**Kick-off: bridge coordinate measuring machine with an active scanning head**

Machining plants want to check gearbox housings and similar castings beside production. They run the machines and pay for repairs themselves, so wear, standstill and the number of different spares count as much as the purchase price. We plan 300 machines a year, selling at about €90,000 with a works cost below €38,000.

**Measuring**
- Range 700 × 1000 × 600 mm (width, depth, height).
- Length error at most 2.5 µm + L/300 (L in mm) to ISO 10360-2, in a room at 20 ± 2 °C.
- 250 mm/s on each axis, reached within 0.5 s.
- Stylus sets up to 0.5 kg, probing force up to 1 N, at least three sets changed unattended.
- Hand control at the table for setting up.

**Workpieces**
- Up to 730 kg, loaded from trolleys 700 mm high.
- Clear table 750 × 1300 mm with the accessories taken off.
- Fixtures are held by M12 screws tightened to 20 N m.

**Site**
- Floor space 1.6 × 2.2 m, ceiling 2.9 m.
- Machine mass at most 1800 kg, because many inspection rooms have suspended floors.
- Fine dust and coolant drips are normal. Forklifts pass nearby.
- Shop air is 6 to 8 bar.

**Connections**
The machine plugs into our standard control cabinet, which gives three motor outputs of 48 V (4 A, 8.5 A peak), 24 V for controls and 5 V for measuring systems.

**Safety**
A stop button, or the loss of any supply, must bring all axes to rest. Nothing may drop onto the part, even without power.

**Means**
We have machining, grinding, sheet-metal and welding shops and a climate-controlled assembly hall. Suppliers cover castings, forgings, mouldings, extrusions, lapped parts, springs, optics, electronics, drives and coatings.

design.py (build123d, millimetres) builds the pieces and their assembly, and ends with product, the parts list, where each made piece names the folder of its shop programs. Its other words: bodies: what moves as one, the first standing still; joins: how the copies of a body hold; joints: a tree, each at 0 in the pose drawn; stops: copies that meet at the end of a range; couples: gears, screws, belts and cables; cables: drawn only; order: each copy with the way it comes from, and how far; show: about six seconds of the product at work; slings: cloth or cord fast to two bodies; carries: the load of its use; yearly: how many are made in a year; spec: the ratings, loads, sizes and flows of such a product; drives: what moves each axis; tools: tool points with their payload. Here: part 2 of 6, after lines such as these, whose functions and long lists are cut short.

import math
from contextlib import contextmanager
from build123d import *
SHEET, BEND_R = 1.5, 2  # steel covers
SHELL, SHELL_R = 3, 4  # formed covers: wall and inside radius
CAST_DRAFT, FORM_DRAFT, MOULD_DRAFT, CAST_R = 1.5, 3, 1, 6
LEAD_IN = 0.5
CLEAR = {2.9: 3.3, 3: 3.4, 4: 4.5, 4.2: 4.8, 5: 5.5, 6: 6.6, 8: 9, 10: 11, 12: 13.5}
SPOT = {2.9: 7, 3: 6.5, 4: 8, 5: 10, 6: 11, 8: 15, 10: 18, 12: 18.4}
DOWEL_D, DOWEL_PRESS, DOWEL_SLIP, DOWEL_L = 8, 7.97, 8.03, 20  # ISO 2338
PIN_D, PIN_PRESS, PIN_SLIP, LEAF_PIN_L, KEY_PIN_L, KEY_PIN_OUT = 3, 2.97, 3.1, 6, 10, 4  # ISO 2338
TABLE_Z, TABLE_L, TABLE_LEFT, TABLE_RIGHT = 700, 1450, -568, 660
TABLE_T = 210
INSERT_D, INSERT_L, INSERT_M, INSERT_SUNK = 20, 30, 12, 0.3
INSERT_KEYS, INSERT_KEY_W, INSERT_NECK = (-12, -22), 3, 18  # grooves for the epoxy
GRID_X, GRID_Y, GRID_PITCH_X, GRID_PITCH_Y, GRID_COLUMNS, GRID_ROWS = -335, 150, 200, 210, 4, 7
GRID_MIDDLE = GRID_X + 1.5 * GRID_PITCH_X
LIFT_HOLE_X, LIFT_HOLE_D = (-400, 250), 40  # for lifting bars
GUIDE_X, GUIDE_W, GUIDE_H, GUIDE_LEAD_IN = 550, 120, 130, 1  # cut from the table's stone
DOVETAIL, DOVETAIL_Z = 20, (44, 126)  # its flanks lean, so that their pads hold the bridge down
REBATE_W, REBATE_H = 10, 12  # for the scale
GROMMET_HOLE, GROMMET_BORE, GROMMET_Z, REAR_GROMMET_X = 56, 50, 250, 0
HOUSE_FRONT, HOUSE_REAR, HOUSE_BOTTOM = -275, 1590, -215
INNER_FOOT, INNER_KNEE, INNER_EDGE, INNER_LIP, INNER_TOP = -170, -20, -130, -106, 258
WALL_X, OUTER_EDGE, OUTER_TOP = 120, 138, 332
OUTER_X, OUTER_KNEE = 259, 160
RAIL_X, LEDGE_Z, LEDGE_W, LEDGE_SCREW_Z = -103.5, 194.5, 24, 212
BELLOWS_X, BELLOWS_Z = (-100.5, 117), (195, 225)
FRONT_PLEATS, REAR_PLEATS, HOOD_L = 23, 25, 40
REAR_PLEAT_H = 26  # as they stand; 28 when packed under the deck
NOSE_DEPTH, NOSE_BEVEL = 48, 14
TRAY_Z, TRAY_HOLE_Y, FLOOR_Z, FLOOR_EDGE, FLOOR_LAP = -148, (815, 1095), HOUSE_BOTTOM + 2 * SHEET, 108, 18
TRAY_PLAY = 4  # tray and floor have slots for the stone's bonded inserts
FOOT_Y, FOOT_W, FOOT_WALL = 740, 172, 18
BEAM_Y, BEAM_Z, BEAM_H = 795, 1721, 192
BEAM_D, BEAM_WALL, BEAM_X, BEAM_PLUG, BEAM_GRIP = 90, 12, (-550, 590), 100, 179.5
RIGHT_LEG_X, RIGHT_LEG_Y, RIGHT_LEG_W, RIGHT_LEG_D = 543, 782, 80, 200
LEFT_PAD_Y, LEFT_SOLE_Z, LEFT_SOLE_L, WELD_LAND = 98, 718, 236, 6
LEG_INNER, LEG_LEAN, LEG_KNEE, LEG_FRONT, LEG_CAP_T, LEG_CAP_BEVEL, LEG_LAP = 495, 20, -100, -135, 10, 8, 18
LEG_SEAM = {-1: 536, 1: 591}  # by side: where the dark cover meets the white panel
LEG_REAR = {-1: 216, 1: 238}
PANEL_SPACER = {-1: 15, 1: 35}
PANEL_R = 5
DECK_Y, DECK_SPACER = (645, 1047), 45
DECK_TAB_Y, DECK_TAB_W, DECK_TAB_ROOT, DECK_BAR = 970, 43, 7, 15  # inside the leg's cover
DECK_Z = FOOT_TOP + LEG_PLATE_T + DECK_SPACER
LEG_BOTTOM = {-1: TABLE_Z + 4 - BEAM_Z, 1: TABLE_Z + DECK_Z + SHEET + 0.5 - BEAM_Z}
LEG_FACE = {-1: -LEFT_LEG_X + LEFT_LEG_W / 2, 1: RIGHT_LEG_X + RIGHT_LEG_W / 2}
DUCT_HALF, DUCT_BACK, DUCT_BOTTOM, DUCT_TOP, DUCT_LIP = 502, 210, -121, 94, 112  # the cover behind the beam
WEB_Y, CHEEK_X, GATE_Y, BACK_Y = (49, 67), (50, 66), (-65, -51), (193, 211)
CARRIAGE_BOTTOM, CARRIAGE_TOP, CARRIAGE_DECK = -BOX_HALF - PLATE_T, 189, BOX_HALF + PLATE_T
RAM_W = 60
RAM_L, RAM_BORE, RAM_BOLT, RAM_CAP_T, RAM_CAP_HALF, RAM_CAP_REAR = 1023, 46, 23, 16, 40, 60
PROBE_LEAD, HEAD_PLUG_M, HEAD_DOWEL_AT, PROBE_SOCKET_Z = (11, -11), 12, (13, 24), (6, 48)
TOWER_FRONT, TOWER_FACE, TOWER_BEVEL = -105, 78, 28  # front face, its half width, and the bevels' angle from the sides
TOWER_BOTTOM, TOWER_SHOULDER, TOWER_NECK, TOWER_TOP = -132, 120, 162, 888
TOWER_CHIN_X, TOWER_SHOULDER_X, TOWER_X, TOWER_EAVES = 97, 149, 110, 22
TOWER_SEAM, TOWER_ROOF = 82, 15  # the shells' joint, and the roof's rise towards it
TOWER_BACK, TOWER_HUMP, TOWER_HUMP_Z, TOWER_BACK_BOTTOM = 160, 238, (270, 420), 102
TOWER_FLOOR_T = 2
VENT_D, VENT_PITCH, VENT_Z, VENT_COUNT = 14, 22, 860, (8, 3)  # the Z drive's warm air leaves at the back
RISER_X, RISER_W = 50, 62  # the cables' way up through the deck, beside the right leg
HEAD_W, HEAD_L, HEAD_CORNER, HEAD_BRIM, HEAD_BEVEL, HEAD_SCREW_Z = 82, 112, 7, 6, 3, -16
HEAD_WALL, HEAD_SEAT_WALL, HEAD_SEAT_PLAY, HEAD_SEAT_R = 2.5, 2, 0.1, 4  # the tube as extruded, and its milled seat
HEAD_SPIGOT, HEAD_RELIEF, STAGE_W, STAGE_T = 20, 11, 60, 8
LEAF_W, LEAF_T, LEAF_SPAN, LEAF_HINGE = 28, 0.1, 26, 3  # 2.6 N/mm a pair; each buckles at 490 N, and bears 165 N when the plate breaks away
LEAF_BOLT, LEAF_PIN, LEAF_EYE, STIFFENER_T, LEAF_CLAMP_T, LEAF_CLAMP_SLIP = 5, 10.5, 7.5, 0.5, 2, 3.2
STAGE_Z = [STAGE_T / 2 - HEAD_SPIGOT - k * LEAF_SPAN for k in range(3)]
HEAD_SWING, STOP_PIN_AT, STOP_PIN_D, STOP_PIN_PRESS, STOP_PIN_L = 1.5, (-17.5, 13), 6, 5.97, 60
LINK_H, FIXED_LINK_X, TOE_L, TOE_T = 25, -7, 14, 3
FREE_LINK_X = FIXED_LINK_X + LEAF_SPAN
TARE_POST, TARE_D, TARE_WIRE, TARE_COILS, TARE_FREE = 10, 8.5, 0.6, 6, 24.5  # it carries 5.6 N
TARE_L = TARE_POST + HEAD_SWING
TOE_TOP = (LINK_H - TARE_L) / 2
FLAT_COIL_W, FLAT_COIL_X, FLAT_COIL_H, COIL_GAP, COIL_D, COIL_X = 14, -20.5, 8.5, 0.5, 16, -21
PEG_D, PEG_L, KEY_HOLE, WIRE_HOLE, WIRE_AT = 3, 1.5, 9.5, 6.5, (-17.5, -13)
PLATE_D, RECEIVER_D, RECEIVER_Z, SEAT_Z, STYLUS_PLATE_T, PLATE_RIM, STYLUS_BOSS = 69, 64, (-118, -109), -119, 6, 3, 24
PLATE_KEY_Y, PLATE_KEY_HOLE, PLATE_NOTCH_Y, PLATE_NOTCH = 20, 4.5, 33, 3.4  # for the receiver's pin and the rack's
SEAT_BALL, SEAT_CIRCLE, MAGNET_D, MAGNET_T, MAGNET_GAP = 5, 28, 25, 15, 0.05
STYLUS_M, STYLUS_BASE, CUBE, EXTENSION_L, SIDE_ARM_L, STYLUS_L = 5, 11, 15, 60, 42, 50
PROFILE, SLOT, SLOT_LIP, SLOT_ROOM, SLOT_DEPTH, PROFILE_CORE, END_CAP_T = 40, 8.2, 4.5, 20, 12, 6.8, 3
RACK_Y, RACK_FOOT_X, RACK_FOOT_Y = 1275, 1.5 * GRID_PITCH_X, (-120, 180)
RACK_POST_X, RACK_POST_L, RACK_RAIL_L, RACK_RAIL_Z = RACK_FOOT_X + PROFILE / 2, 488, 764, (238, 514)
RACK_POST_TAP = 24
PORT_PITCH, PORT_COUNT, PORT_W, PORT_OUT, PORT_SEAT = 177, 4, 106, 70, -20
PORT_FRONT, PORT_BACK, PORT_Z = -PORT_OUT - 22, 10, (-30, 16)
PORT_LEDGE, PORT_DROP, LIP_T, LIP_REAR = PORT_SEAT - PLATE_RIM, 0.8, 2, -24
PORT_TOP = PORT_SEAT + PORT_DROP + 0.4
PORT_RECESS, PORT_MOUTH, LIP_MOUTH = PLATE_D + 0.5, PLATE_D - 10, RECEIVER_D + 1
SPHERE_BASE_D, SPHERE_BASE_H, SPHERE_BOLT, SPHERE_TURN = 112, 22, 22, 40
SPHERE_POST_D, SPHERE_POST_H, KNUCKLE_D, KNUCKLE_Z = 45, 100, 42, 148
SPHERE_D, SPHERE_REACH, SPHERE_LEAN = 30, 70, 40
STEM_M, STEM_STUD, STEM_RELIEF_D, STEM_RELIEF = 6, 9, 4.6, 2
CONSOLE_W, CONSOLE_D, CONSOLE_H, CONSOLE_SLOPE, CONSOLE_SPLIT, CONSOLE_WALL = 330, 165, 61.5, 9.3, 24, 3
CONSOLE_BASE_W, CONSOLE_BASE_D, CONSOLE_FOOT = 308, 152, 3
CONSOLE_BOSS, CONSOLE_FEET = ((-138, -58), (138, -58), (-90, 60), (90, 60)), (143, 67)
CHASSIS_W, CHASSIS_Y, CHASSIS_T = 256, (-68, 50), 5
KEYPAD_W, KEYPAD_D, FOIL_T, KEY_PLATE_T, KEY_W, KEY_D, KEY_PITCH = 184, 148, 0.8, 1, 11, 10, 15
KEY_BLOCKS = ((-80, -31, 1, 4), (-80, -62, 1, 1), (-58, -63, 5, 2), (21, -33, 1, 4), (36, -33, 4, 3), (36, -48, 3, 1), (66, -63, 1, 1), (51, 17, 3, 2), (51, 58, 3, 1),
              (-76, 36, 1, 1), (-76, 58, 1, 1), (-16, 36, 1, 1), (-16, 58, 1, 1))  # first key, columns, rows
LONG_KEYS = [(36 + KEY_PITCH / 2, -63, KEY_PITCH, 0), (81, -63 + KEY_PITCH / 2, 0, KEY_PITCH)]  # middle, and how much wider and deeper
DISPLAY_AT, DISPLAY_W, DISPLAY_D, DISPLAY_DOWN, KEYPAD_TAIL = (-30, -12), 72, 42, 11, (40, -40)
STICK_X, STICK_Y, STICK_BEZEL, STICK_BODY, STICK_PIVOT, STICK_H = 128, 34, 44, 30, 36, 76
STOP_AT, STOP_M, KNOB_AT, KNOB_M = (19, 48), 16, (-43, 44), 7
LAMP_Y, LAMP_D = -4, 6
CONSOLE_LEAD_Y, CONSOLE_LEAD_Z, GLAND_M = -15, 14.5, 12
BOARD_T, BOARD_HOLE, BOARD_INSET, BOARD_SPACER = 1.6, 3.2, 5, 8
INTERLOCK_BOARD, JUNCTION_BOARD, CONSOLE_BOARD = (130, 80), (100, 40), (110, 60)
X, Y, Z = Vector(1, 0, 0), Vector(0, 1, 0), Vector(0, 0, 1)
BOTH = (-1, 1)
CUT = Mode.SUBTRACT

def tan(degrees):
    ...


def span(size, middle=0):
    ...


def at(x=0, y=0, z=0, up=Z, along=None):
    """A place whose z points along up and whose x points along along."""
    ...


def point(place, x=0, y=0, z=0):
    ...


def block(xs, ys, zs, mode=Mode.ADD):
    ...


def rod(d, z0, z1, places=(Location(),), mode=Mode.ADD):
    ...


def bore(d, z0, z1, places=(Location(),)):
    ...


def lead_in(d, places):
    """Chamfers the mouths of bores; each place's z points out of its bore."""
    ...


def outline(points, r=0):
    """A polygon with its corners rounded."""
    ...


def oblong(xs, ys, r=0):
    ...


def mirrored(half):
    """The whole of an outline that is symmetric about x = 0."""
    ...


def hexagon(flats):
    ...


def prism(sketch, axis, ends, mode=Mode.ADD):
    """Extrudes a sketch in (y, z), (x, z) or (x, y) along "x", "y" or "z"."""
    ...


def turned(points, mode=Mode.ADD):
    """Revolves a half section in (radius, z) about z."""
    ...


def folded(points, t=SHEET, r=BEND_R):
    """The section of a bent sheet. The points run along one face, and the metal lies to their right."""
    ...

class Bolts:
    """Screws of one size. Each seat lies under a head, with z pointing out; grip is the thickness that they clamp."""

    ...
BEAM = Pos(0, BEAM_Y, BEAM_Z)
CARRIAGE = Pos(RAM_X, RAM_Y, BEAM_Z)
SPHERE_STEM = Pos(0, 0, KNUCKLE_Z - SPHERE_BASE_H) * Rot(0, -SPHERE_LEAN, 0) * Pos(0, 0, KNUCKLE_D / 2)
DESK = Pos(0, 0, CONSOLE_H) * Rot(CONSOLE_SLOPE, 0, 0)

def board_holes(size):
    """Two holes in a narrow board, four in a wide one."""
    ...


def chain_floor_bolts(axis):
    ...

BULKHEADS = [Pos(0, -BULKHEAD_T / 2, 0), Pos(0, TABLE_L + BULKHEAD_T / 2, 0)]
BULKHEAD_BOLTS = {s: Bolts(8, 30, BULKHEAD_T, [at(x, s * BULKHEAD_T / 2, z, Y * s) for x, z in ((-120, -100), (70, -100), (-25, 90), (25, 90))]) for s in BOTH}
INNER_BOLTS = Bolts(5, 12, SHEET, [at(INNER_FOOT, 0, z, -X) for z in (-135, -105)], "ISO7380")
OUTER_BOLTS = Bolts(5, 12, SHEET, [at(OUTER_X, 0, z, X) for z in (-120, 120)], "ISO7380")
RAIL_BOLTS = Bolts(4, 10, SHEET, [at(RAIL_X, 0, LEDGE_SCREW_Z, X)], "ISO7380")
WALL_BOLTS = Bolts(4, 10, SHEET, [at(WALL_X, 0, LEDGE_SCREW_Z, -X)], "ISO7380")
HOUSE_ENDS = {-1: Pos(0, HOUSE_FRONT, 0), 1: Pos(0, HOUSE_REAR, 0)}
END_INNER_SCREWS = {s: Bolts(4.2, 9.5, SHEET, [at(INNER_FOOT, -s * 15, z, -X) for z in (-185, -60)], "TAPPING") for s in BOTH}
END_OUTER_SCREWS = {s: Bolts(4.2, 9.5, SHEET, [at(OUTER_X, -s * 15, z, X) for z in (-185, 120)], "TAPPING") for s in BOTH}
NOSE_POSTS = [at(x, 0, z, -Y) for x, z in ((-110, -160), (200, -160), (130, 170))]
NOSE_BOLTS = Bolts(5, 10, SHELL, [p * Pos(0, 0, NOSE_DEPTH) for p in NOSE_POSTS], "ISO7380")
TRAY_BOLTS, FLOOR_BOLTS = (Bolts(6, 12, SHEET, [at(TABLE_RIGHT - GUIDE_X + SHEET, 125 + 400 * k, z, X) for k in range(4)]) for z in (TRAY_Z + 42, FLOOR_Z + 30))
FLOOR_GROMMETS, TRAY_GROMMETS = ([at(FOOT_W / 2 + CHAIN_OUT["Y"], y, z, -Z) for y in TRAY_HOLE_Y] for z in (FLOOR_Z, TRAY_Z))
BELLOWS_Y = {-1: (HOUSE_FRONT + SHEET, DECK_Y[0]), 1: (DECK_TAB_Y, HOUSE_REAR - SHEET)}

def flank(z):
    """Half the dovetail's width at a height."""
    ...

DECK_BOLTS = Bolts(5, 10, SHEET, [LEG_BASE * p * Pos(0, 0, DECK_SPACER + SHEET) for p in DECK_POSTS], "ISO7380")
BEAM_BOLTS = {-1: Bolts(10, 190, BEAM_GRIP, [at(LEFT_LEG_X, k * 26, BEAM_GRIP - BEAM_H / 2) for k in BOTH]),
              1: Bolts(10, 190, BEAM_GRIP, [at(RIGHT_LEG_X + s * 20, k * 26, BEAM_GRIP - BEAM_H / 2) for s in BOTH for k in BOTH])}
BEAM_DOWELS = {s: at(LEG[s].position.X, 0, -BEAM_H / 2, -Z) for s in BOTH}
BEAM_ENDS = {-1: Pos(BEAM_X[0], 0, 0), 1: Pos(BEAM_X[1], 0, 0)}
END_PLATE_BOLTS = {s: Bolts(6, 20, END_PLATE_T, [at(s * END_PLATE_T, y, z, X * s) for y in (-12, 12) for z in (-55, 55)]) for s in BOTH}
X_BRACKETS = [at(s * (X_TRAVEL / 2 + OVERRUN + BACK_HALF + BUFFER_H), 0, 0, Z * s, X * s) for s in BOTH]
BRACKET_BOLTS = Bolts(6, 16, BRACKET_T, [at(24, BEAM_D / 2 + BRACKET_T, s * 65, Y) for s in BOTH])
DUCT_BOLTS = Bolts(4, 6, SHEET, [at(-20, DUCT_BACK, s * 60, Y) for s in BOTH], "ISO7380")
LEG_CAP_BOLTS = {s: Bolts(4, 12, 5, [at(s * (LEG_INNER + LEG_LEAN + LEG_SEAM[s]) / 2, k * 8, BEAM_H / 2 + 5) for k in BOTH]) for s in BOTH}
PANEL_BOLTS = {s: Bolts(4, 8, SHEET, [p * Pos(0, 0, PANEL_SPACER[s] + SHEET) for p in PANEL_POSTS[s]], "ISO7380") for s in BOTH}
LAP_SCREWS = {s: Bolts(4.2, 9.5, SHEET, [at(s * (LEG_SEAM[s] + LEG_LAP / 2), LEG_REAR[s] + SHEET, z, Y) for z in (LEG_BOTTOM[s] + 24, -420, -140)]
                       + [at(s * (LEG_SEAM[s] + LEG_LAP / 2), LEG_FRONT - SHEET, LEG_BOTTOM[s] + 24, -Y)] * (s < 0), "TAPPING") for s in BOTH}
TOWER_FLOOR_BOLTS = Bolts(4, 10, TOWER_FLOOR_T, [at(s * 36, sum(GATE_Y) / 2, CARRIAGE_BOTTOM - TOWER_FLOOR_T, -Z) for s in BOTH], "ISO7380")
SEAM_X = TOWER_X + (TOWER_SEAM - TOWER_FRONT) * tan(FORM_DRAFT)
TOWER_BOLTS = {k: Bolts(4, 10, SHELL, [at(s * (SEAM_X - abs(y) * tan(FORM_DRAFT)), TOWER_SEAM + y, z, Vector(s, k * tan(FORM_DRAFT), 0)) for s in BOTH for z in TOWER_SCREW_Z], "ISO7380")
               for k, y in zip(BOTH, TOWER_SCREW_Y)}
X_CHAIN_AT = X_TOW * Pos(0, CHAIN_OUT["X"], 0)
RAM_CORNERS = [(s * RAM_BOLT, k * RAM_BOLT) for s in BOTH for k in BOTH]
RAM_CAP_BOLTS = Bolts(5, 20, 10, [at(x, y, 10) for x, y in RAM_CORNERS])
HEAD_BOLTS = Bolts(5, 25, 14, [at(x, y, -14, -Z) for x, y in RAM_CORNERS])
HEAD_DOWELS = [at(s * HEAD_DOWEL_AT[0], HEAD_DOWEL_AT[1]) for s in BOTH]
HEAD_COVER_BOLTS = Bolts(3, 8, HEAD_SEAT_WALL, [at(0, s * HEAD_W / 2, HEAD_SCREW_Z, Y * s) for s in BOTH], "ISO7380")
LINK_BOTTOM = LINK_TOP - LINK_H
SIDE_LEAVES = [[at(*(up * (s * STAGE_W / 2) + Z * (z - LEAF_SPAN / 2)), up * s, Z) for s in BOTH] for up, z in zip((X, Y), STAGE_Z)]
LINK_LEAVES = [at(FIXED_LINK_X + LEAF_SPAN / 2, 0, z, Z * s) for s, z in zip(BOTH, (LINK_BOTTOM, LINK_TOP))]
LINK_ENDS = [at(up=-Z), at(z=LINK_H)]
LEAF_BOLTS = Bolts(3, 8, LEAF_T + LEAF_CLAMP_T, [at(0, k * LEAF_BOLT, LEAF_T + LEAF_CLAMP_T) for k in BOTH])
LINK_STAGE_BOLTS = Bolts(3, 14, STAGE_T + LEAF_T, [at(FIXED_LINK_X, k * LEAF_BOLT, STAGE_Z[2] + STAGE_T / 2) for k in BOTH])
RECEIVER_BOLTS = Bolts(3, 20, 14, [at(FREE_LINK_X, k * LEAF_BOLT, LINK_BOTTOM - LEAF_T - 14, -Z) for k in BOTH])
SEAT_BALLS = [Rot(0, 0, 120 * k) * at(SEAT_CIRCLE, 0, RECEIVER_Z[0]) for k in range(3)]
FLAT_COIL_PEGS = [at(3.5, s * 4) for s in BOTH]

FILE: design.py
def leaf_ends(leaves, end):
    """Where leaves are clamped: -1 is a side leaf's lower end, or a link leaf's fixed end."""
    return [leaf * Pos(end * LEAF_SPAN / 2, 0, 0) for leaf in leaves]


def leaf_pins(ends):
    return [end * Pos(0, k * LEAF_PIN, 0) for end in ends for k in BOTH]


STAGE_SEATS = [leaf_ends(SIDE_LEAVES[0], 1), leaf_ends(SIDE_LEAVES[0], -1) + leaf_ends(SIDE_LEAVES[1], 1), leaf_ends(SIDE_LEAVES[1], -1)]

# On the rack, the sphere and the console
RACK_BOLTS = Bolts(12, 45, 26, [at(0, GRID_Y + k * GRID_PITCH_Y - RACK_Y, 26 - PROFILE / 2) for k in (GRID_ROWS - 2, GRID_ROWS - 1)])
RACK_POST_BOLTS = {s: Bolts(8, 45, 26, [at(s * PROFILE / 2, 0, PROFILE / 2 - 26, -Z)]) for s in BOTH}
RACK_RAIL_BOLTS = Bolts(6, 35, 26, [at(0, 26 - PROFILE / 2, z - PROFILE, Y) for z in RACK_RAIL_Z])
PORTS = [Pos((k - (PORT_COUNT - 1) / 2) * PORT_PITCH, -1.5 * PROFILE, RACK_RAIL_Z[1]) for k in range(PORT_COUNT)]
PORT_BOLTS = Bolts(6, 20, PORT_BACK, [at(s * 42, -PORT_BACK, 0, -Y) for s in BOTH])
LIP_BOLTS = Bolts(3, 8, LIP_T, [at(s * 47, -50, PORT_TOP + LIP_T) for s in BOTH], "ISO7380")
PORT_PIN = at(0, PLATE_NOTCH_Y - PORT_OUT)
SPHERE_TABLE_BOLT = Bolts(12, 30, 9, [at(-SPHERE_BOLT, 0, 9)])
SPHERE_POST_BOLT = Bolts(8, 25, 12, [at(SPHERE_BOLT, 0, SPHERE_BASE_H - 12, -Z)])
CONSOLE_SCREWS = Bolts(2.9, 13, CONSOLE_WALL, [at(x, y, round(CONSOLE_H - 18 + y * tan(CONSOLE_SLOPE)), -Z) for x, y in CONSOLE_BOSS], "TAPPING")
CONSOLE_BOARD_AT = Pos(0, -20, CONSOLE_FOOT + CONSOLE_WALL + 9)
CONSOLE_BOARD_SCREWS = Bolts(2.9, 9.5, BOARD_T, [CONSOLE_BOARD_AT * p * Pos(0, 0, BOARD_T) for p in board_holes(CONSOLE_BOARD)], "TAPPING")
CHASSIS_BOLTS = Bolts(4, 8, CONSOLE_WALL, [at(s * 105, 10, CONSOLE_FOOT, -Z) for s in BOTH], "ISO7380")
STICKS = [DESK * Pos(s * STICK_X, STICK_Y, 0) for s in BOTH]
LAMPS = [DESK * Pos(s * STICK_X, LAMP_Y, 0) for s in BOTH]
STICK_SCREWS = Bolts(2.9, 9.5, 2, [at(s * 18.5, k * 18.5, 2) for s in BOTH for k in BOTH], "TAPPING")
DISPLAY = DESK * Pos(*DISPLAY_AT, -DISPLAY_DOWN)
DISPLAY_SCREWS = Bolts(2.9, 9.5, BOARD_T, [at(s * (DISPLAY_W / 2 + 6), 0, -BOARD_T, -Z) for s in BOTH], "TAPPING")
KEYS = [(x + i * KEY_PITCH, y + j * KEY_PITCH, 0, 0) for x, y, columns, rows in KEY_BLOCKS for i in range(columns) for j in range(rows)] + LONG_KEYS
CONSOLE_GLAND = at(CONSOLE_BASE_W / 2 - (CONSOLE_SPLIT - CONSOLE_LEAD_Z) * tan(MOULD_DRAFT), CONSOLE_LEAD_Y, CONSOLE_LEAD_Z, X - Z * tan(MOULD_DRAFT))


# ================================================================ Stone and ceramic, bought lapped, with their bonded inserts
INSERTS = [at(GRID_X + i * GRID_PITCH_X, GRID_Y + j * GRID_PITCH_Y, -INSERT_SUNK) for i in range(GRID_COLUMNS) for j in range(GRID_ROWS)]
INSERTS.append(at(GRID_MIDDLE, GRID_Y + 2.5 * GRID_PITCH_Y, -INSERT_SUNK))
TABLE_BOLTS = [b.moved(Pos(GUIDE_X, 0, 0)) for b in (TRAY_BOLTS, FLOOR_BOLTS, *[BULKHEAD_BOLTS[s].moved(p) for s, p in zip(BOTH, BULKHEADS)])]
BEAM_INSERTS = [BRACKET_BOLTS.moved(*X_BRACKETS), *LEG_CAP_BOLTS.values(), *[END_PLATE_BOLTS[s].moved(BEAM_ENDS[s]) for s in BOTH]]
RAM_INSERTS = [HEAD_BOLTS, RAM_CAP_BOLTS.moved(Pos(0, 0, RAM_L))]


def make_table():
    with BuildPart() as guide:
        half = [(flank(DOVETAIL_Z[0]), -5), *[(flank(z), z) for z in DOVETAIL_Z], (GUIDE_W / 2, GUIDE_H)]
        prism(Pos(GUIDE_X, 0) * outline(mirrored(half)), "y", (0, TABLE_L))
        chamfer(guide.edges().filter_by(Plane.XZ), GUIDE_LEAD_IN)
    with BuildPart() as p:
        block((TABLE_LEFT, TABLE_RIGHT), (0, TABLE_L), (-TABLE_T, 0))
        chamfer(p.edges(), 2)
        add(guide.part)
        block(span(2 * REBATE_W, GUIDE_X - GUIDE_W / 2), (0, TABLE_L), (GUIDE_H - REBATE_H, GUIDE_H), CUT)
        bore(INSERT_D + 0.2, -INSERT_L, 1, INSERTS)
        bore(LIFT_HOLE_D, -120, 0, [at(x, y, -140, up) for x in LIFT_HOLE_X for y, up in ((0, -Y), (TABLE_L, Y))])
        for bolts in TABLE_BOLTS:
            bolts.tap()
    return p.part


def make_table_insert():
    r, neck = INSERT_D / 2, INSERT_NECK / 2
    with BuildPart() as p:
        rod(INSERT_D, -INSERT_L, 0)
        chamfer(p.edges().filter_by(GeomType.CIRCLE).sort_by(Axis.Z)[-1], LEAD_IN)
        for z in INSERT_KEYS:
            turned([(neck, z), (r, z), (r, z - INSERT_KEY_W), (neck, z - INSERT_KEY_W)], CUT)
        bore(INSERT_M, -INSERT_L, 0)
    return p.part


def make_beam():
    with BuildPart() as p:
        block(BEAM_X, span(BEAM_D), span(BEAM_H))
        chamfer(p.edges(), 1.5)
        prism(oblong(span(BEAM_D - 2 * BEAM_WALL), span(BEAM_H - 2 * BEAM_WALL), 10), "x", (BEAM_X[0] + BEAM_PLUG, BEAM_X[1] - BEAM_PLUG), CUT)
        bore(20, *BEAM_X, [at(up=X)])  # vent through the end plugs
        for side in BOTH:
            BEAM_BOLTS[side].clear(sunk=15)
            bore(DOWEL_SLIP, -DOWEL_L / 2, 0, [BEAM_DOWELS[side]])
        for bolts in BEAM_INSERTS:
            bolts.tap()
    return p.part


def make_ram():
    with BuildPart() as p:
        block(span(RAM_W), span(RAM_W), (0, RAM_L))
        chamfer(p.edges(), 0.8)
        bore(RAM_BORE, 0, RAM_L)
        bore(PIN_D + 0.03, 0, KEY_PIN_OUT + 1, HEAD_DOWELS)
        for bolts in RAM_INSERTS:
            bolts.tap()
    return p.part


# ================================================================ Tower cover
def inset(points, by):
    """The corners of an anticlockwise polygon whose sides are all moved inwards."""
    path, out = [Vector(*p) for p in points], []
    for before, corner, after in zip([path[-1], *path], path, [*path[1:], path[0]]):
        a, b = Z.cross((corner - before).normalized()), Z.cross((after - corner).normalized())
        out.append(tuple(corner + (a + b) * (by / (1 + a.dot(b))))[:2])
    return out


def tower_section(y, wider, top, bottom, by):
    """The tower's outline seen from the front, at depth y; it runs on past its lower edge, where it is trimmed."""
    chin = TOWER_CHIN_X + (TOWER_SHOULDER_X - TOWER_CHIN_X) * (bottom - TOWER_BOTTOM) / (TOWER_SHOULDER - TOWER_BOTTOM)
    half = [(chin, bottom), (TOWER_SHOULDER_X, TOWER_SHOULDER), (TOWER_X, TOWER_NECK), (TOWER_X, top - TOWER_EAVES), (TOWER_FACE + 6, top)]
    return Plane.XZ.offset(-y) * outline(inset(mirrored([(x + wider, z) for x, z in half]), by))


def tower_front_facets(by, past):
    """The front shell's flat facets, moved inwards, and carried past its seam and its lower edge."""
    with BuildPart() as p:
        depths = (by, TOWER_SEAM + past - TOWER_FRONT)
        loft([tower_section(TOWER_FRONT + d, d * tan(FORM_DRAFT), TOWER_TOP + d * tan(TOWER_ROOF), TOWER_BOTTOM - past - d * tan(5), by) for d in depths], ruled=True)
        for s in BOTH:
            split(bisect_by=Plane((s * TOWER_FACE, TOWER_FRONT, 0), z_dir=(-s, tan(TOWER_BEVEL), 0)).offset(by))
    return p.part


def tower_rear_facets(by, past):
    """The rear shell's flat facets, with a hump over the Z drive."""
    top = TOWER_TOP + (TOWER_SEAM - TOWER_FRONT) * tan(TOWER_ROOF)
    with BuildPart() as p:
        depths = (-past, TOWER_HUMP - by - TOWER_SEAM)
        loft([tower_section(TOWER_SEAM + d, SEAM_X - TOWER_X - d * tan(FORM_DRAFT), top - d * tan(FORM_DRAFT), TOWER_BACK_BOTTOM - past - 20 + d * tan(5), by) for d in depths], ruled=True)
        step = [(TOWER_HUMP, TOWER_HUMP_Z[0]), (TOWER_HUMP + 50, TOWER_HUMP_Z[0]), (TOWER_HUMP + 50, top + 50), (TOWER_BACK, top + 50), (TOWER_BACK, TOWER_HUMP_Z[1])]
        prism(outline(inset(step, -by)), "x", span(400), CUT)
    return p.part


HOUSE_OUTLINE = [(INNER_FOOT, HOUSE_BOTTOM), (OUTER_X, HOUSE_BOTTOM), (OUTER_X, OUTER_KNEE), (OUTER_EDGE, OUTER_TOP), (WALL_X - 20, OUTER_TOP),
                 (WALL_X - 80, INNER_TOP), (INNER_EDGE, INNER_TOP), (INNER_FOOT, INNER_KNEE)]


def nose_facets(by, past):
    rim = NOSE_DEPTH - by - NOSE_BEVEL
    with BuildPart() as p:
        steps = ((-past, -past * tan(FORM_DRAFT)), (rim, rim * tan(FORM_DRAFT)), (NOSE_DEPTH - by, NOSE_BEVEL))
        loft([Plane.XZ.offset(depth) * outline(inset(HOUSE_OUTLINE, by + less)) for depth, less in steps], ruled=True)
    return p.part


def formed_body(facets, outside, past=20):
    """All that lies within a formed shell's outer face, or within its inner face, which is the forming tool's."""
    with BuildPart() as p:
        add(facets(SHELL + SHELL_R, past))
        offset(amount=SHELL_R + SHELL * outside, kind=Kind.ARC)
    return p.part


def make_tower_front():
    with BuildPart() as p:
        add(formed_body(tower_front_facets, True))
        add(formed_body(tower_front_facets, False), mode=CUT)
        block(span(400), (TOWER_FRONT - 1, TOWER_SEAM - 0.5), (TOWER_BOTTOM, 1000), Mode.INTERSECT)
        TOWER_BOLTS[-1].clear()
    return p.part


def make_tower_rear():
    with BuildPart() as p:
        add(formed_body(tower_rear_facets, True))
        add(formed_body(tower_rear_facets, False), mode=CUT)
        block(span(400), (TOWER_SEAM + 0.5, TOWER_HUMP + 1), (TOWER_BACK_BOTTOM, 1000), Mode.INTERSECT)
        TOWER_BOLTS[1].clear()
        with BuildSketch(Plane(at(0, TOWER_BACK, VENT_Z, Y))):
            with GridLocations(VENT_PITCH, VENT_PITCH, *VENT_COUNT):
                Circle(VENT_D / 2)
        extrude(amount=2 * SHELL, both=True, mode=CUT)
    return p.part


def make_tower_floor():
    side, front = TOWER_CHIN_X - 4, TOWER_FRONT + 5
    with BuildPart() as p:
        prism(outline(mirrored([(TOWER_FACE - 4, front), (side, front + 36), (side + 4, WEB_Y[0])]), 4), "z", (CARRIAGE_BOTTOM - TOWER_FLOOR_T, CARRIAGE_BOTTOM))
        prism(oblong(span(RAM_W + 9), span(RAM_W + 9), 3), "z", (TOWER_BOTTOM, 0), CUT)
        TOWER_FLOOR_BOLTS.clear()
    return p.part


# ================================================================ Covers of the bridge
def handed(points, side):
    """A path drawn for the right side, for either side, with the metal still on its right."""
    return [(side * a, b) for a, b in points][::side]


def leg_cover(side):
    """The dark cover round the front, inside and back of a leg. Beside the beam its inner face leans out, to clear the tower."""
    rear, lap, top = LEG_REAR[side], LEG_SEAM[side] + LEG_LAP, BEAM_H / 2 - 0.5
    sill, relief = DUCT_BOTTOM - 4, BEND_R + SHEET
    with BuildPart() as p:
        prism(folded(handed([(lap, LEG_FRONT), (LEG_INNER, LEG_FRONT), (LEG_INNER, rear), (lap, rear)], side)), "z", (LEG_BOTTOM[side], sill))
        gable = handed([(LEG_INNER + relief, sill), (lap, sill), (lap, top), (LEG_INNER + LEG_LEAN, top), (LEG_INNER + relief, LEG_KNEE + 34)], side)
        prism(outline(gable), "y", (LEG_FRONT, LEG_FRONT + SHEET))
        prism(outline(gable), "y", (rear - SHEET, rear))
        cheek = folded(handed([(LEG_INNER, sill), (LEG_INNER, LEG_KNEE), (LEG_INNER + LEG_LEAN, top)], side))
        prism(cheek, "y", (LEG_FRONT + relief, -BEAM_D / 2 - 2))
        if side > 0:
            prism(cheek, "y", (DUCT_BACK + 4, rear - relief))
        LAP_SCREWS[side].tap()
    return p.part


def make_left_leg_cover():
    return leg_cover(-1)


def make_right_leg_cover():
    return leg_cover(1)


def leg_panel(side):
    """The white tray on a leg's outer side; it laps over the dark cover."""
    seam, face = LEG_SEAM[side], LEG_FACE[side] + PANEL_SPACER[side] + SHEET
    front, rear, top, relief = LEG_FRONT - SHEET, LEG_REAR[side] + SHEET, BEAM_H / 2 + LEG_CAP_T, PANEL_R + SHEET
    with BuildPart() as p:
        prism(folded(handed([(seam, rear), (face, rear), (face, front), (seam, front)], side), r=PANEL_R), "z", (LEG_BOTTOM[side], top - relief - 1))
        prism(folded(handed([(seam, top), (face, top), (face, top - relief - 1)], side), r=PANEL_R), "y", (front + relief + 1, rear - relief - 1))
        PANEL_BOLTS[side].clear()
        LAP_SCREWS[side].clear()
    return p.part


def make_left_leg_panel():
    return leg_panel(-1)


def make_right_leg_panel():
    return leg_panel(1)


def leg_cap(side):
    low, high, bevel = BEAM_H / 2, BEAM_H / 2 + LEG_CAP_T, LEG_CAP_BEVEL
    section = [(LEG_FRONT, low), (LEG_REAR[side], low), (LEG_REAR[side], high - bevel), (LEG_REAR[side] - bevel, high), (LEG_FRONT + bevel, high), (LEG_FRONT, high - bevel)]
    with BuildPart() as p:
        prism(outline(section), "x", (side * (LEG_INNER + LEG_LEAN), side * (LEG_SEAM[side] - 0.5)))
        LEG_CAP_BOLTS[side].clear(sunk=6)
    return p.part


def make_left_leg_cap():
    return leg_cap(-1)


def make_right_leg_cap():
    return leg_cap(1)


def make_beam_cover():
    """The duct behind the beam, round the X belt and cable chain."""
    with BuildPart() as p:
        prism(folded([(DUCT_LIP, DUCT_TOP), (DUCT_BACK, DUCT_TOP), (DUCT_BACK, DUCT_BOTTOM), (DUCT_LIP - 9, DUCT_BOTTOM)]), "x", span(2 * DUCT_HALF))
        DUCT_BOLTS.moved(*X_BRACKETS).clear()
        chain_floor_bolts("X").moved(CARRIAGE * X_CHAIN_AT).seen_from(BEAM).clear()
    return p.part


def deck(side):
    """Its two halves close the guide housing round the right leg, and tow both bellows; the rear one packs under them, against their tabs."""
    front, rear, tab = (y - FOOT_Y for y in (*DECK_Y, DECK_TAB_Y))
    top, low, middle = DECK_Z + SHEET, BELLOWS_Z[0] + 2, RIGHT_LEG_X - GUIDE_X
    with BuildPart() as p:
        prism(folded([(front, low), (front, top), (rear, top)]), "x", (middle + side * 0.3, BELLOWS_X[side > 0]))
        for ys in ((front + 28, tab - DECK_TAB_ROOT - DECK_BAR), (tab - DECK_TAB_ROOT, rear - 25)):
            prism(oblong(span(RIGHT_LEG_W + 2 * WELD_LAND + 2, middle), ys, 2), "z", (DECK_Z, top), CUT)
        prism(folded([(tab - DECK_TAB_ROOT, top), (tab, top), (tab, low)]), "x", (middle + side * 0.3, middle + side * DECK_TAB_W))
        prism(oblong((0, RISER_X + 12), span(RISER_W, RIGHT_LEG_Y - FOOT_Y), 4), "z", (DECK_Z, top), CUT)
        DECK_BOLTS.clear()
    return p.part


def make_inner_deck():
    return deck(-1)


def make_outer_deck():
    return deck(1)


# ================================================================ Guide housing
def make_inner_cover():
    with BuildPart() as p:
        section = [(INNER_FOOT, HOUSE_BOTTOM), (INNER_FOOT, INNER_KNEE), (INNER_EDGE, INNER_TOP), (INNER_LIP, INNER_TOP), (INNER_LIP, INNER_TOP - 12)]
        prism(folded(section), "y", (HOUSE_FRONT, HOUSE_REAR))
        block(span(100, INNER_FOOT), (-1, TABLE_L + 1), (HOUSE_BOTTOM, 1.5), CUT)  # it straddles the table
        INNER_BOLTS.moved(*BULKHEADS).clear()
        for s in BOTH:
            END_INNER_SCREWS[s].moved(HOUSE_ENDS[s]).clear()
    return p.part


def make_outer_cover():
    with BuildPart() as p:
        section = [(WALL_X + 2, OUTER_TOP), (OUTER_EDGE, OUTER_TOP), (OUTER_X, OUTER_KNEE), (OUTER_X, HOUSE_BOTTOM), (OUTER_X - FLOOR_LAP, HOUSE_BOTTOM)]
        prism(folded(section), "y", (HOUSE_FRONT, HOUSE_REAR))
        OUTER_BOLTS.moved(*BULKHEADS).clear()
        for s in BOTH:
            END_OUTER_SCREWS[s].moved(HOUSE_ENDS[s]).clear()
    return p.part


def make_housing_floor():
    """It stays on the stone with its cables when the outer cover comes off."""
    inner = TABLE_RIGHT - GUIDE_X + SHEET
    with BuildPart() as p:
        prism(folded([(inner, FLOOR_Z + 42), (inner, FLOOR_Z), (OUTER_X - 5, FLOOR_Z)]), "y", (HOUSE_FRONT + 2, HOUSE_REAR - 2))
        bore(GROMMET_HOLE, 0, SHEET, FLOOR_GROMMETS)
        FLOOR_BOLTS.slot(TRAY_PLAY)
    return p.part

def make_bellows_wall():
    top = OUTER_TOP - SHEET
    with BuildPart() as p:
        prism(folded([(WALL_X - LEDGE_W, LEDGE_Z), (WALL_X, LEDGE_Z), (WALL_X, top), (OUTER_EDGE - 2, top)]), "y", (HOUSE_FRONT + 2, HOUSE_REAR - 2))
        WALL_BOLTS.moved(*BULKHEADS).clear()
    return p.part


def make_bellows_rail():
    with BuildPart() as p:
        prism(folded([(RAIL_X, INNER_TOP - 8), (RAIL_X, LEDGE_Z), (RAIL_X + LEDGE_W - 5, LEDGE_Z)]), "y", (HOUSE_FRONT + 2, HOUSE_REAR - 2))
        RAIL_BOLTS.moved(*BULKHEADS).clear()
    return p.part


def housing_end(side):
    """The sheet that closes one end of the housing, with a tab to each cover and a floor that reaches the stone."""
    left, right, relief = INNER_FOOT + SHEET, OUTER_X - SHEET, BEND_R + SHEET
    low, overhang = HOUSE_BOTTOM + relief + 1, -HOUSE_FRONT if side < 0 else HOUSE_REAR - TABLE_L
    face = [(left + relief, low), (right - relief, low), (right - relief, OUTER_KNEE), (OUTER_EDGE - 2, OUTER_TOP - 3), (WALL_X, OUTER_TOP - 3),
            (WALL_X, INNER_TOP - relief - 1), (INNER_LIP + 1, INNER_TOP - relief - 1), (INNER_LIP + 1, INNER_TOP - 13), (INNER_EDGE + 1, INNER_TOP - 13), (left + relief, INNER_KNEE + 15)]
    with BuildPart() as p:
        prism(outline(face), "y", (0, -side * SHEET))
        for path, top in (([(left, -26), (left, 0), (left + 10, 0)], INNER_KNEE - 10), ([(right - 10, 0), (right, 0), (right, -26)], OUTER_KNEE - 10)):
            prism(folded([(x, side * y) for x, y in path][::side]), "z", (low, top))
        floor = [(0, low + 10), (0, HOUSE_BOTTOM), (-overhang, HOUSE_BOTTOM)]
        prism(folded(handed(floor, side)), "x", (left + relief + 1, FLOOR_EDGE - 1))
        END_INNER_SCREWS[side].tap()
        END_OUTER_SCREWS[side].tap()
        if side > 0:  # a hood over the folded bellows
            prism(folded([(-HOOD_L, INNER_TOP), (0, INNER_TOP), (0, INNER_TOP - 10)]), "x", (INNER_LIP + 1, WALL_X - 3))
        else:
            bore(CLEAR[5], -SHEET, 0, NOSE_POSTS)
    return p.part


def make_front_end():
    return housing_end(-1)


def make_rear_end():
    return housing_end(1)


def make_housing_nose():
    with BuildPart() as p:
        add(formed_body(nose_facets, True))
        add(formed_body(nose_facets, False), mode=CUT)
        block(span(800), (-NOSE_DEPTH - 1, -0.5), span(800), Mode.INTERSECT)
        NOSE_BOLTS.clear()
    return p.part


def bellows(side, pleats, height):
    """Pleated fabric between two stiff end frames."""
    length, frame, cloth = BELLOWS_Y[side][1] - BELLOWS_Y[side][0], 3, 1
    folds = [(frame + (length - 2 * frame) * k / (2 * pleats), cloth if k % 2 else height) for k in range(2 * pleats + 1)]
    with BuildPart() as p:
        prism(outline(folds + [(y, z - cloth) for y, z in folds[::-1]]), "x", span(BELLOWS_X[1] - BELLOWS_X[0]))
        for ys in ((0, frame), (length - frame, length)):
            block(span(BELLOWS_X[1] - BELLOWS_X[0]), ys, (0, height))
    return p.part


def make_front_bellows():
    return bellows(-1, FRONT_PLEATS, BELLOWS_Z[1] - BELLOWS_Z[0])


def make_rear_bellows():
    return bellows(1, REAR_PLEATS, REAR_PLEAT_H)


# ================================================================ Scanning head and styli
def head_outline(by=0, r=0):
    half, corner = HEAD_W / 2, HEAD_W / 2 - HEAD_CORNER
    return outline(inset(mirrored([(corner, -half), (half, -corner), (half, corner), (corner, half)]), by), r)


def make_head_housing():
    with BuildPart() as p:
        prism(head_outline(), "z", (-HEAD_L, -HEAD_BRIM - 0.5))
        prism(head_outline(HEAD_WALL), "z", (-HEAD_L, 0), CUT)
        prism(head_outline(HEAD_SEAT_WALL, HEAD_SEAT_R), "z", (-HEAD_SPIGOT - 1, 0), CUT)
        HEAD_COVER_BOLTS.clear()
    return p.part


def leaf_seats(ends):
    """Two pins place each end of a leaf, and two screws clamp it."""
    LEAF_BOLTS.moved(*ends).tap()
    bore(PIN_PRESS, -LEAF_PIN_L, 0, leaf_pins(ends))


def leaf_holes(ends, slip=PIN_SLIP):
    bore(CLEAR[LEAF_BOLTS.m], -LEAF_BOLTS.grip, 0, LEAF_BOLTS.moved(*ends).seats)
    bore(slip, 0, LEAF_BOLTS.grip, leaf_pins(ends))


def peg_holes(x, z, pegs=(Location(),)):
    """They place a coil or its magnet on the face at this level."""
    bore(PEG_D + 0.1, -PEG_L - 0.5, PEG_L + 0.5, [Pos(x, 0, z) * peg for peg in pegs])


def make_head_flange():
    with BuildPart() as p:
        prism(head_outline(), "z", (-HEAD_BRIM, 0))
        chamfer(p.edges().group_by(Axis.Z)[-1], HEAD_BEVEL)
        prism(head_outline(HEAD_SEAT_WALL + HEAD_SEAT_PLAY, HEAD_SEAT_R), "z", (-HEAD_SPIGOT, -HEAD_BRIM))
        for s in BOTH:
            block((s * STAGE_W / 2, s * HEAD_W), span(HEAD_W), (-HEAD_SPIGOT, -HEAD_RELIEF), CUT)
        bore(HEAD_PLUG_M, -HEAD_SPIGOT, 0)
        bore(STOP_PIN_PRESS, -HEAD_SPIGOT, 0, [at(*STOP_PIN_AT)])
        bore(PIN_PRESS, -HEAD_SPIGOT, 0, HEAD_DOWELS)
        HEAD_BOLTS.clear(sunk=10)
        HEAD_COVER_BOLTS.tap()
        leaf_seats(STAGE_SEATS[0])
        peg_holes(FLAT_COIL_X, -HEAD_SPIGOT, FLAT_COIL_PEGS)
    return p.part


def make_head_plug():
    """IEC 61076-2-101; its mating thread stands free in the ram's bore."""
    with BuildPart() as p:
        rod(HEAD_PLUG_M, -8, 14)
        prism(hexagon(14), "z", (0, 3))
    return p.part


def make_probe_socket():
    low, high = PROBE_SOCKET_Z
    with BuildPart() as p:
        turned([(0, 14), (HEAD_PLUG_M / 2, 14), (HEAD_PLUG_M / 2, low), (7.5, low), (7.5, 20), (6, 22), (4.5, high), (0, high)])
    return p.part


def make_leaf_spring():
    with BuildPart() as p:
        prism(oblong(span(LEAF_SPAN + STAGE_T), span(LEAF_W), 1), "z", (0, LEAF_T))
        bore(LEAF_EYE, 0, LEAF_T)
        leaf_holes([Pos(s * LEAF_SPAN / 2, 0, 0) for s in BOTH])
    return p.part


def make_leaf_stiffener():
    """Bonded to a leaf's middle, so that only a short hinge at each end can bend."""
    with BuildPart() as p:
        prism(oblong(span(LEAF_SPAN - STAGE_T - 2 * LEAF_HINGE), span(LEAF_W), 0.5), "z", (LEAF_T, LEAF_T + STIFFENER_T))
        bore(LEAF_EYE, 0, 1)
    return p.part


def make_leaf_clamp():
    with BuildPart() as p:  # its edge lies over the stage's
        prism(oblong(span(STAGE_T), span(LEAF_W), 0.5), "z", (LEAF_T, LEAF_T + LEAF_CLAMP_T))
        leaf_holes([Location()], LEAF_CLAMP_SLIP)
    return p.part


def stage_plate(k):
    """The stop pin ends its swing; the head's screws and their driver pass through its corners."""
    zs = span(STAGE_T, STAGE_Z[k])
    block(span(STAGE_W), span(STAGE_W), zs)
    bore(STOP_PIN_D + 2 * HEAD_SWING, *zs, [at(*STOP_PIN_AT)])
    bore(KEY_HOLE, *zs, [at(x, y) for x, y in RAM_CORNERS])
    leaf_seats(STAGE_SEATS[k])
    peg_holes(FLAT_COIL_X, zs[1], FLAT_COIL_PEGS)


def make_x_stage():
    with BuildPart() as p:  # it swings in x on the upper leaves
        stage_plate(1)
        bore(12, -80, 0)
        peg_holes(FLAT_COIL_X, STAGE_Z[1] - STAGE_T / 2, FLAT_COIL_PEGS)
    return p.part


def make_y_stage():
    with BuildPart() as p:  # it swings in y on the middle leaves
        stage_plate(2)
        prism(oblong((FIXED_LINK_X + STAGE_T / 2, FREE_LINK_X + STAGE_T / 2 + 1.5), span(LEAF_W + 5), 2.5), "z", (-80, 0), CUT)
        bore(WIRE_HOLE, -80, 0, [at(*WIRE_AT)])
        bore(PIN_SLIP, 0, STAGE_T + LEAF_T, leaf_pins(leaf_ends(LINK_LEAVES[1:], -1)))
        peg_holes(COIL_X, STAGE_Z[2] - STAGE_T / 2)
        LINK_STAGE_BOLTS.clear()
    return p.part


def make_z_link():
    """Two of them, one upside down, and the lower leaves are the upright parallelogram; the tare spring stands between their toes."""
    with BuildPart() as p:
        block(span(STAGE_T), span(LEAF_W), (0, LINK_H))
        block((0, STAGE_T / 2 + TOE_L), span(LEAF_W), (TOE_TOP - TOE_T, TOE_TOP))
        bore(CLEAR[3], 0, TOE_TOP, [at(LEAF_SPAN / 2)])
        leaf_seats(LINK_ENDS)
    return p.part


def make_tare_spring():
    return ring(TARE_D - 2 * TARE_WIRE, TARE_D, TARE_L)


def make_receiver():
    """The three-point seat of the stylus plate, with a pin that lets it on one way only."""
    with BuildPart() as p:
        rod(RECEIVER_D, *RECEIVER_Z)
        block(span(STAGE_T, FREE_LINK_X), span(LEAF_W), (RECEIVER_Z[1], LINK_BOTTOM - LEAF_T))
        RECEIVER_BOLTS.clear(sunk=10)
        bore(PIN_SLIP, 0, 3 + LEAF_T, leaf_pins(leaf_ends(LINK_LEAVES[:1], 1)))
        bore(KEY_HOLE, *RECEIVER_Z, [at(x, y) for x, y in RAM_CORNERS])
        bore(PIN_PRESS, *RECEIVER_Z, [at(0, PLATE_KEY_Y)])
        bore(SEAT_BALL + 0.1, 0, SEAT_BALL / 2, SEAT_BALLS)
        bore(MAGNET_D + 0.1, *RECEIVER_Z)
        lead_in(MAGNET_D + 0.1, [at(z=RECEIVER_Z[0], up=-Z)])
        peg_holes(COIL_X, RECEIVER_Z[1])
    return p.part


def flat_coil_half(height):
    """A coil hangs under its pegs; a magnet stands on them."""
    with BuildPart() as p:
        prism(oblong(span(FLAT_COIL_W), span(FLAT_COIL_W), 2), "z", (0, height))
        rod(PEG_D, 0, -math.copysign(PEG_L, height), FLAT_COIL_PEGS)
    return p.part


def make_force_coil():
    with BuildPart() as p:
        rod(COIL_D, -2, 0)
        rod(COIL_D - 6, -10, -2)
        rod(PEG_D, 0, PEG_L)
    return p.part


def make_coil_magnet():
    height = STAGE_Z[2] - STAGE_T / 2 - RECEIVER_Z[1] - 4
    with BuildPart() as p:
        rod(COIL_D, 0, height)
        rod(PEG_D, -PEG_L, 0)
        bore(COIL_D - 6 + 2 * COIL_GAP, height - 8, height)
    return p.part


def make_stylus_plate():
    """69 mm change plate with an M5 seat; three grooves take the receiver's balls, a hole its pin, and a notch the rack's pin."""
    r, low = PLATE_D / 2, -STYLUS_PLATE_T - STYLUS_BOSS
    with BuildPart() as p:
        turned([(0, 0), (r, 0), (r, -PLATE_RIM), (r - 6, -PLATE_RIM), (r - 9, -STYLUS_PLATE_T), (11, -STYLUS_PLATE_T), (11, low + 3), (8, low), (0, low)])
        for k in range(3):
            with Locations(Rot(0, 0, 120 * k) * Pos(SEAT_CIRCLE, 0, RECEIVER_Z[0] - SEAT_Z) * Rot(45, 0, 0)):
                Box(8, SEAT_BALL, SEAT_BALL, mode=CUT)
        bore(STYLUS_M, low, low + 8)
        bore(PLATE_KEY_HOLE, -KEY_PIN_OUT, 0, [at(0, PLATE_KEY_Y)])
        block(span(PLATE_NOTCH), (PLATE_NOTCH_Y - 2, r), (-PLATE_RIM, 0), CUT)
    return p.part


def stylus_extension(d, length):
    with BuildPart() as p:
        rod(STYLUS_M, -4, 0)
        rod(d, 0, length)
        bore(STYLUS_M, length - 7, length)
    return p.part


def make_knuckle_extension():
    """A side arm whose end swivels, with its clamp screw underneath."""
    knuckle = at(0, 0, SIDE_ARM_L - 10, Y)
    with BuildPart() as p:
        add(stylus_extension(8, SIDE_ARM_L))
        with Locations(knuckle):
            Box(10, 6, 10)
        rod(5.5, 5, 11, [knuckle])
    return p.part


CUBE_FACES = [at(*(up * (CUBE / 2) + Z * (CUBE / 2)), up) for up in (X, -X, Y, -Y, Z)]


def make_stylus_cube():
    with BuildPart() as p:
        block(span(CUBE), span(CUBE), (0, CUBE))
        chamfer(p.edges(), 1)
        rod(STYLUS_M, -4, 0)
        bore(STYLUS_M, -4.8, 0, CUBE_FACES)
    return p.part


def stylus(length, stem, ball, base):
    with BuildPart() as p:
        turned([(0, -4), (STYLUS_M / 2, -4), (STYLUS_M / 2, 0), (base / 2, 0), (base / 2, 5), (stem / 2, 9), (stem / 2, length), (0, length)])
        with Locations((0, 0, length)):
            Sphere(ball / 2)
    return p.part


# ================================================================ Stylus rack and reference sphere
def rack_section(cells):
    """Slotted profile, 40 high and one or two cells wide."""
    slot = mirrored([(SLOT / 2, 1), (SLOT / 2, -SLOT_LIP), (SLOT_ROOM / 2, -SLOT_LIP), (SLOT_ROOM / 2, -SLOT_LIP - 2.5), (SLOT / 2 + 0.9, -SLOT_DEPTH)])
    middles = [(k - (cells - 1) / 2) * PROFILE for k in range(cells)]
    mouths = [Location((x, s * PROFILE / 2), 90 - 90 * s) for x in middles for s in BOTH] + [Location((s * cells * PROFILE / 2, 0), -90 * s) for s in BOTH]
    with BuildSketch() as s:
        RectangleRounded(cells * PROFILE, PROFILE, 4)
        with Locations(*mouths):
            add(outline(slot), mode=CUT)
        with Locations(*[(x, 0) for x in middles]):
            Circle(PROFILE_CORE / 2, mode=CUT)
    return s.sketch


def make_rack_foot():
    with BuildPart() as p:
        prism(rack_section(2), "y", RACK_FOOT_Y)
        for bolts in (RACK_BOLTS, *RACK_POST_BOLTS.values()):
            bolts.clear(sunk=15)
    return p.part


def make_rack_post():
    with BuildPart() as p:
        prism(rack_section(1), "z", (0, RACK_POST_L))
        bore(8, 0, RACK_POST_TAP)
        RACK_RAIL_BOLTS.clear(sunk=15)
    return p.part


def make_rack_rail():
    with BuildPart() as p:
        prism(rack_section(1), "x", span(RACK_RAIL_L))
    return p.part


def end_cap(cells):
    with BuildPart() as p:
        prism(oblong(span(cells * PROFILE), span(PROFILE), 4), "z", (0, END_CAP_T))
        rod(PROFILE_CORE + 0.08, -7, 0, [at((k - (cells - 1) / 2) * PROFILE) for k in range(cells)])
    return p.part


def make_slot_nut():
    with BuildPart() as p:
        prism(outline(mirrored([(3.9, 4), (3.9, 0), (7, 0), (7, -3), (4, -6.5)])), "x", span(16))
        bore(6, -7, 4)
    return p.part


def socket_plan():
    return oblong(span(PORT_W), (PORT_FRONT, 0), 3)


def socket_slot(width):
    """Round about the parked plate, and open to the front."""
    with BuildSketch() as s:
        SlotCenterPoint((0, -PORT_OUT - 12), (0, -PORT_OUT), width)
    return s.sketch


def make_stylus_socket():
    """A fork for a stylus plate's rim. The head slides it in under the lip and onto the pin, sets it down into the recess, releases its magnet and rises."""
    with BuildPart() as p:
        prism(socket_plan(), "z", PORT_Z)
        block(span(PORT_W), (PORT_FRONT, -PORT_BACK), (PORT_TOP, PORT_Z[1]), CUT)
        prism(socket_slot(PORT_RECESS), "z", (PORT_LEDGE + PORT_DROP, PORT_TOP), CUT)
        bore(PORT_RECESS, PORT_LEDGE, PORT_TOP, [at(0, -PORT_OUT)])
        prism(socket_slot(PORT_MOUTH), "z", PORT_Z, CUT)
        bore(PIN_PRESS, *PORT_Z, [PORT_PIN])
        PORT_BOLTS.clear()
        LIP_BOLTS.tap()
    return p.part


def make_socket_lip():
    """It covers the parked plate's rim, so that a one-sided stylus can't tip it."""
    with BuildPart() as p:
        prism(oblong(span(PORT_W), (PORT_FRONT, LIP_REAR), 3), "z", (PORT_TOP, PORT_TOP + LIP_T))
        prism(socket_slot(LIP_MOUTH), "z", PORT_Z, CUT)
        LIP_BOLTS.clear()
    return p.part


def make_sphere_base():
    r = SPHERE_BASE_D / 2
    with BuildPart() as p:
        turned([(0, 0), (r, 0), (r, SPHERE_BASE_H - 3), (r - 3, SPHERE_BASE_H), (0, SPHERE_BASE_H)])
        SPHERE_TABLE_BOLT.clear(sunk=15)
        SPHERE_POST_BOLT.clear(sunk=15)
    return p.part


def make_sphere_post():
    r = SPHERE_POST_D / 2
    with BuildPart() as p:
        turned([(0, 0), (r, 0), (r, SPHERE_POST_H - 2), (r - 8, SPHERE_POST_H + 4), (r - 8, SPHERE_POST_H + 20), (0, SPHERE_POST_H + 20)])
        with Locations((0, 0, KNUCKLE_Z - SPHERE_BASE_H)):
            Sphere(KNUCKLE_D / 2)
        SPHERE_POST_BOLT.seen_from(Pos(SPHERE_BOLT, 0, SPHERE_BASE_H)).tap()
        Bolts(STEM_M, STEM_STUD, 0, [SPHERE_STEM]).tap()
    return p.part


def make_sphere_stem():
    end = SPHERE_REACH - KNUCKLE_D / 2 - SPHERE_D / 2
    with BuildPart() as p:
        stud = [*shank(STEM_M, STEM_STUD)[:3], (STEM_M / 2, -STEM_RELIEF), (STEM_RELIEF_D / 2, -STEM_RELIEF), (STEM_RELIEF_D / 2, 0)]
        turned([*stud, (9, 0), (9, 16), (3.95, end - 4), (3.95, end + 8), (0, end + 8)])
    return p.part


def make_reference_sphere():
    with BuildPart() as p:
        Sphere(SPHERE_D / 2)
        bore(8, -SPHERE_D, 8 - SPHERE_D / 2)
    return p.part


# ================================================================ Console
def drafted(sketch, level, height):
    """A moulded shape that narrows from its sketch, upwards or downwards."""
    extrude(Plane((0, 0, level), x_dir=X, z_dir=Z * height) * sketch, amount=abs(height), taper=MOULD_DRAFT)


def post(d, tips, root, mode=Mode.ADD):
    """Moulded upright posts, d across at their tips, that widen towards the level of their root."""
    for tip in tips:
        height = abs(root - tip.Z)
        with Locations(at(*tip, Z * (root - tip.Z))):
            Cone(d / 2, d / 2 + height * tan(MOULD_DRAFT), height, align=(Align.CENTER, Align.CENTER, Align.MIN), mode=mode)


def console_wedge(by):
    """All that lies within the console's top, less so much of its wall."""
    with BuildPart() as p:
        drafted(oblong(span(CONSOLE_W - 2 * by), span(CONSOLE_D - 2 * by), 6 - by), CONSOLE_SPLIT, 60)
        split(bisect_by=Plane(DESK).offset(-by), keep=Keep.BOTTOM)
        fillet(p.faces().sort_by(Axis.Z)[-1].edges(), 1 if by else 2)
    return p.part


def desk_bosses(screws, depth):
    """Bosses under the sloping face, with their ends parallel to it."""
    with BuildPart() as p:
        post(5.8, [point(DESK, s.position.X, s.position.Y, -depth * 0.7) - Z * 5 for s in screws.seen_from(DESK).seats], 80)
        split(bisect_by=Plane(DESK).offset(-1), keep=Keep.BOTTOM)
        split(bisect_by=Plane(DESK).offset(-depth))
    return p.part


def console_top_moulding():
    def opening(x, y):
        return point(DESK, x, y, -CONSOLE_WALL / 2)

    with BuildPart() as pillars:
        post(6.5, [point(s, z=-CONSOLE_WALL) for s in CONSOLE_SCREWS.seats], 80)
        split(bisect_by=Plane(DESK).offset(-1), keep=Keep.BOTTOM)
    with BuildPart() as p:
        add(console_wedge(0))
        add(console_wedge(CONSOLE_WALL), mode=CUT)
        add(pillars.part)
        add(desk_bosses(DISPLAY_SCREWS.moved(DISPLAY), DISPLAY_DOWN))
        add(desk_bosses(STICK_SCREWS.moved(*STICKS), 8))
        for d, xy in ((STICK_BODY, (-STICK_X, STICK_Y)), (STICK_BODY, (STICK_X, STICK_Y)), (STOP_M, STOP_AT), (KNOB_M, KNOB_AT)):
            bore(d + 1, -6, 6, [Pos(opening(*xy))])
        for size, xy in (((DISPLAY_W + 1, DISPLAY_D + 1), DISPLAY_AT), ((24, 6), KEYPAD_TAIL)):  # the second is for the keypad's tail
            with Locations(opening(*xy)):
                Box(*size, 12, mode=CUT)
        CONSOLE_SCREWS.tap()
    return p.part


def make_console_top():
    with BuildPart() as p:
        add(console_top_moulding())
        DISPLAY_SCREWS.moved(DISPLAY).tap()
        STICK_SCREWS.moved(*STICKS).tap()
        bore(LAMP_D + 0.2, -CONSOLE_WALL, 0, LAMPS)
    return p.part


def console_hollow():
    with BuildPart() as p:
        rim, walls = CONSOLE_SPLIT + CONSOLE_WALL, 2 * CONSOLE_WALL
        drafted(oblong(span(CONSOLE_BASE_W - walls), span(CONSOLE_BASE_D - walls), 3), rim, CONSOLE_FOOT - CONSOLE_SPLIT)
        fillet(p.faces().sort_by(Axis.Z)[0].edges(), 1)
    return p.part


def screw_wells():
    with BuildPart() as p:
        post(12, [point(s, z=-CONSOLE_WALL) for s in CONSOLE_SCREWS.seats], CONSOLE_FOOT)
    return p.part


def console_base_moulding():
    with BuildPart() as p:
        drafted(oblong(span(CONSOLE_BASE_W), span(CONSOLE_BASE_D), 6), CONSOLE_SPLIT, CONSOLE_FOOT - CONSOLE_SPLIT)
        fillet(p.faces().sort_by(Axis.Z)[0].edges(), 2)
        prism(oblong(span(CONSOLE_W - 2 * CONSOLE_WALL - 1), span(CONSOLE_D - 2 * CONSOLE_WALL - 1), 3), "z", (CONSOLE_SPLIT, CONSOLE_SPLIT + CONSOLE_WALL))
        add(console_hollow(), mode=CUT)
        add(screw_wells())
        post(6.5, [point(s, z=-BOARD_T) for s in CONSOLE_BOARD_SCREWS.seats], CONSOLE_FOOT + 1)
        post(SPOT[CONSOLE_SCREWS.m], [s.position for s in CONSOLE_SCREWS.seats], 0, CUT)
        CONSOLE_SCREWS.clear()
        CONSOLE_BOARD_SCREWS.tap()
        CHASSIS_BOLTS.clear()
    return p.part


def make_console_base():
    with BuildPart() as p:
        add(console_base_moulding())
        bore(GLAND_M, -CONSOLE_WALL - 1, 1, [CONSOLE_GLAND])
    return p.part


def make_console_chassis():
    """A steel floor under the board; it stiffens the case and keeps it steady under the joysticks."""
    zs = (CONSOLE_FOOT + CONSOLE_WALL, CONSOLE_FOOT + CONSOLE_WALL + CHASSIS_T)
    with BuildPart() as p:
        prism(oblong(span(CHASSIS_W), CHASSIS_Y, 5), "z", zs)
        bore(9, *zs, [at(s.position.X, s.position.Y) for s in CONSOLE_BOARD_SCREWS.seats])
        CHASSIS_BOLTS.tap(CHASSIS_T)
    return p.part


def key_outlines(gap):
    with BuildSketch() as s:
        for x, y, wide, deep in KEYS:
            with Locations((x, y)):
                RectangleRounded(KEY_W + wide + 2 * gap, KEY_D + deep + 2 * gap, 2 + gap)
    return s.sketch
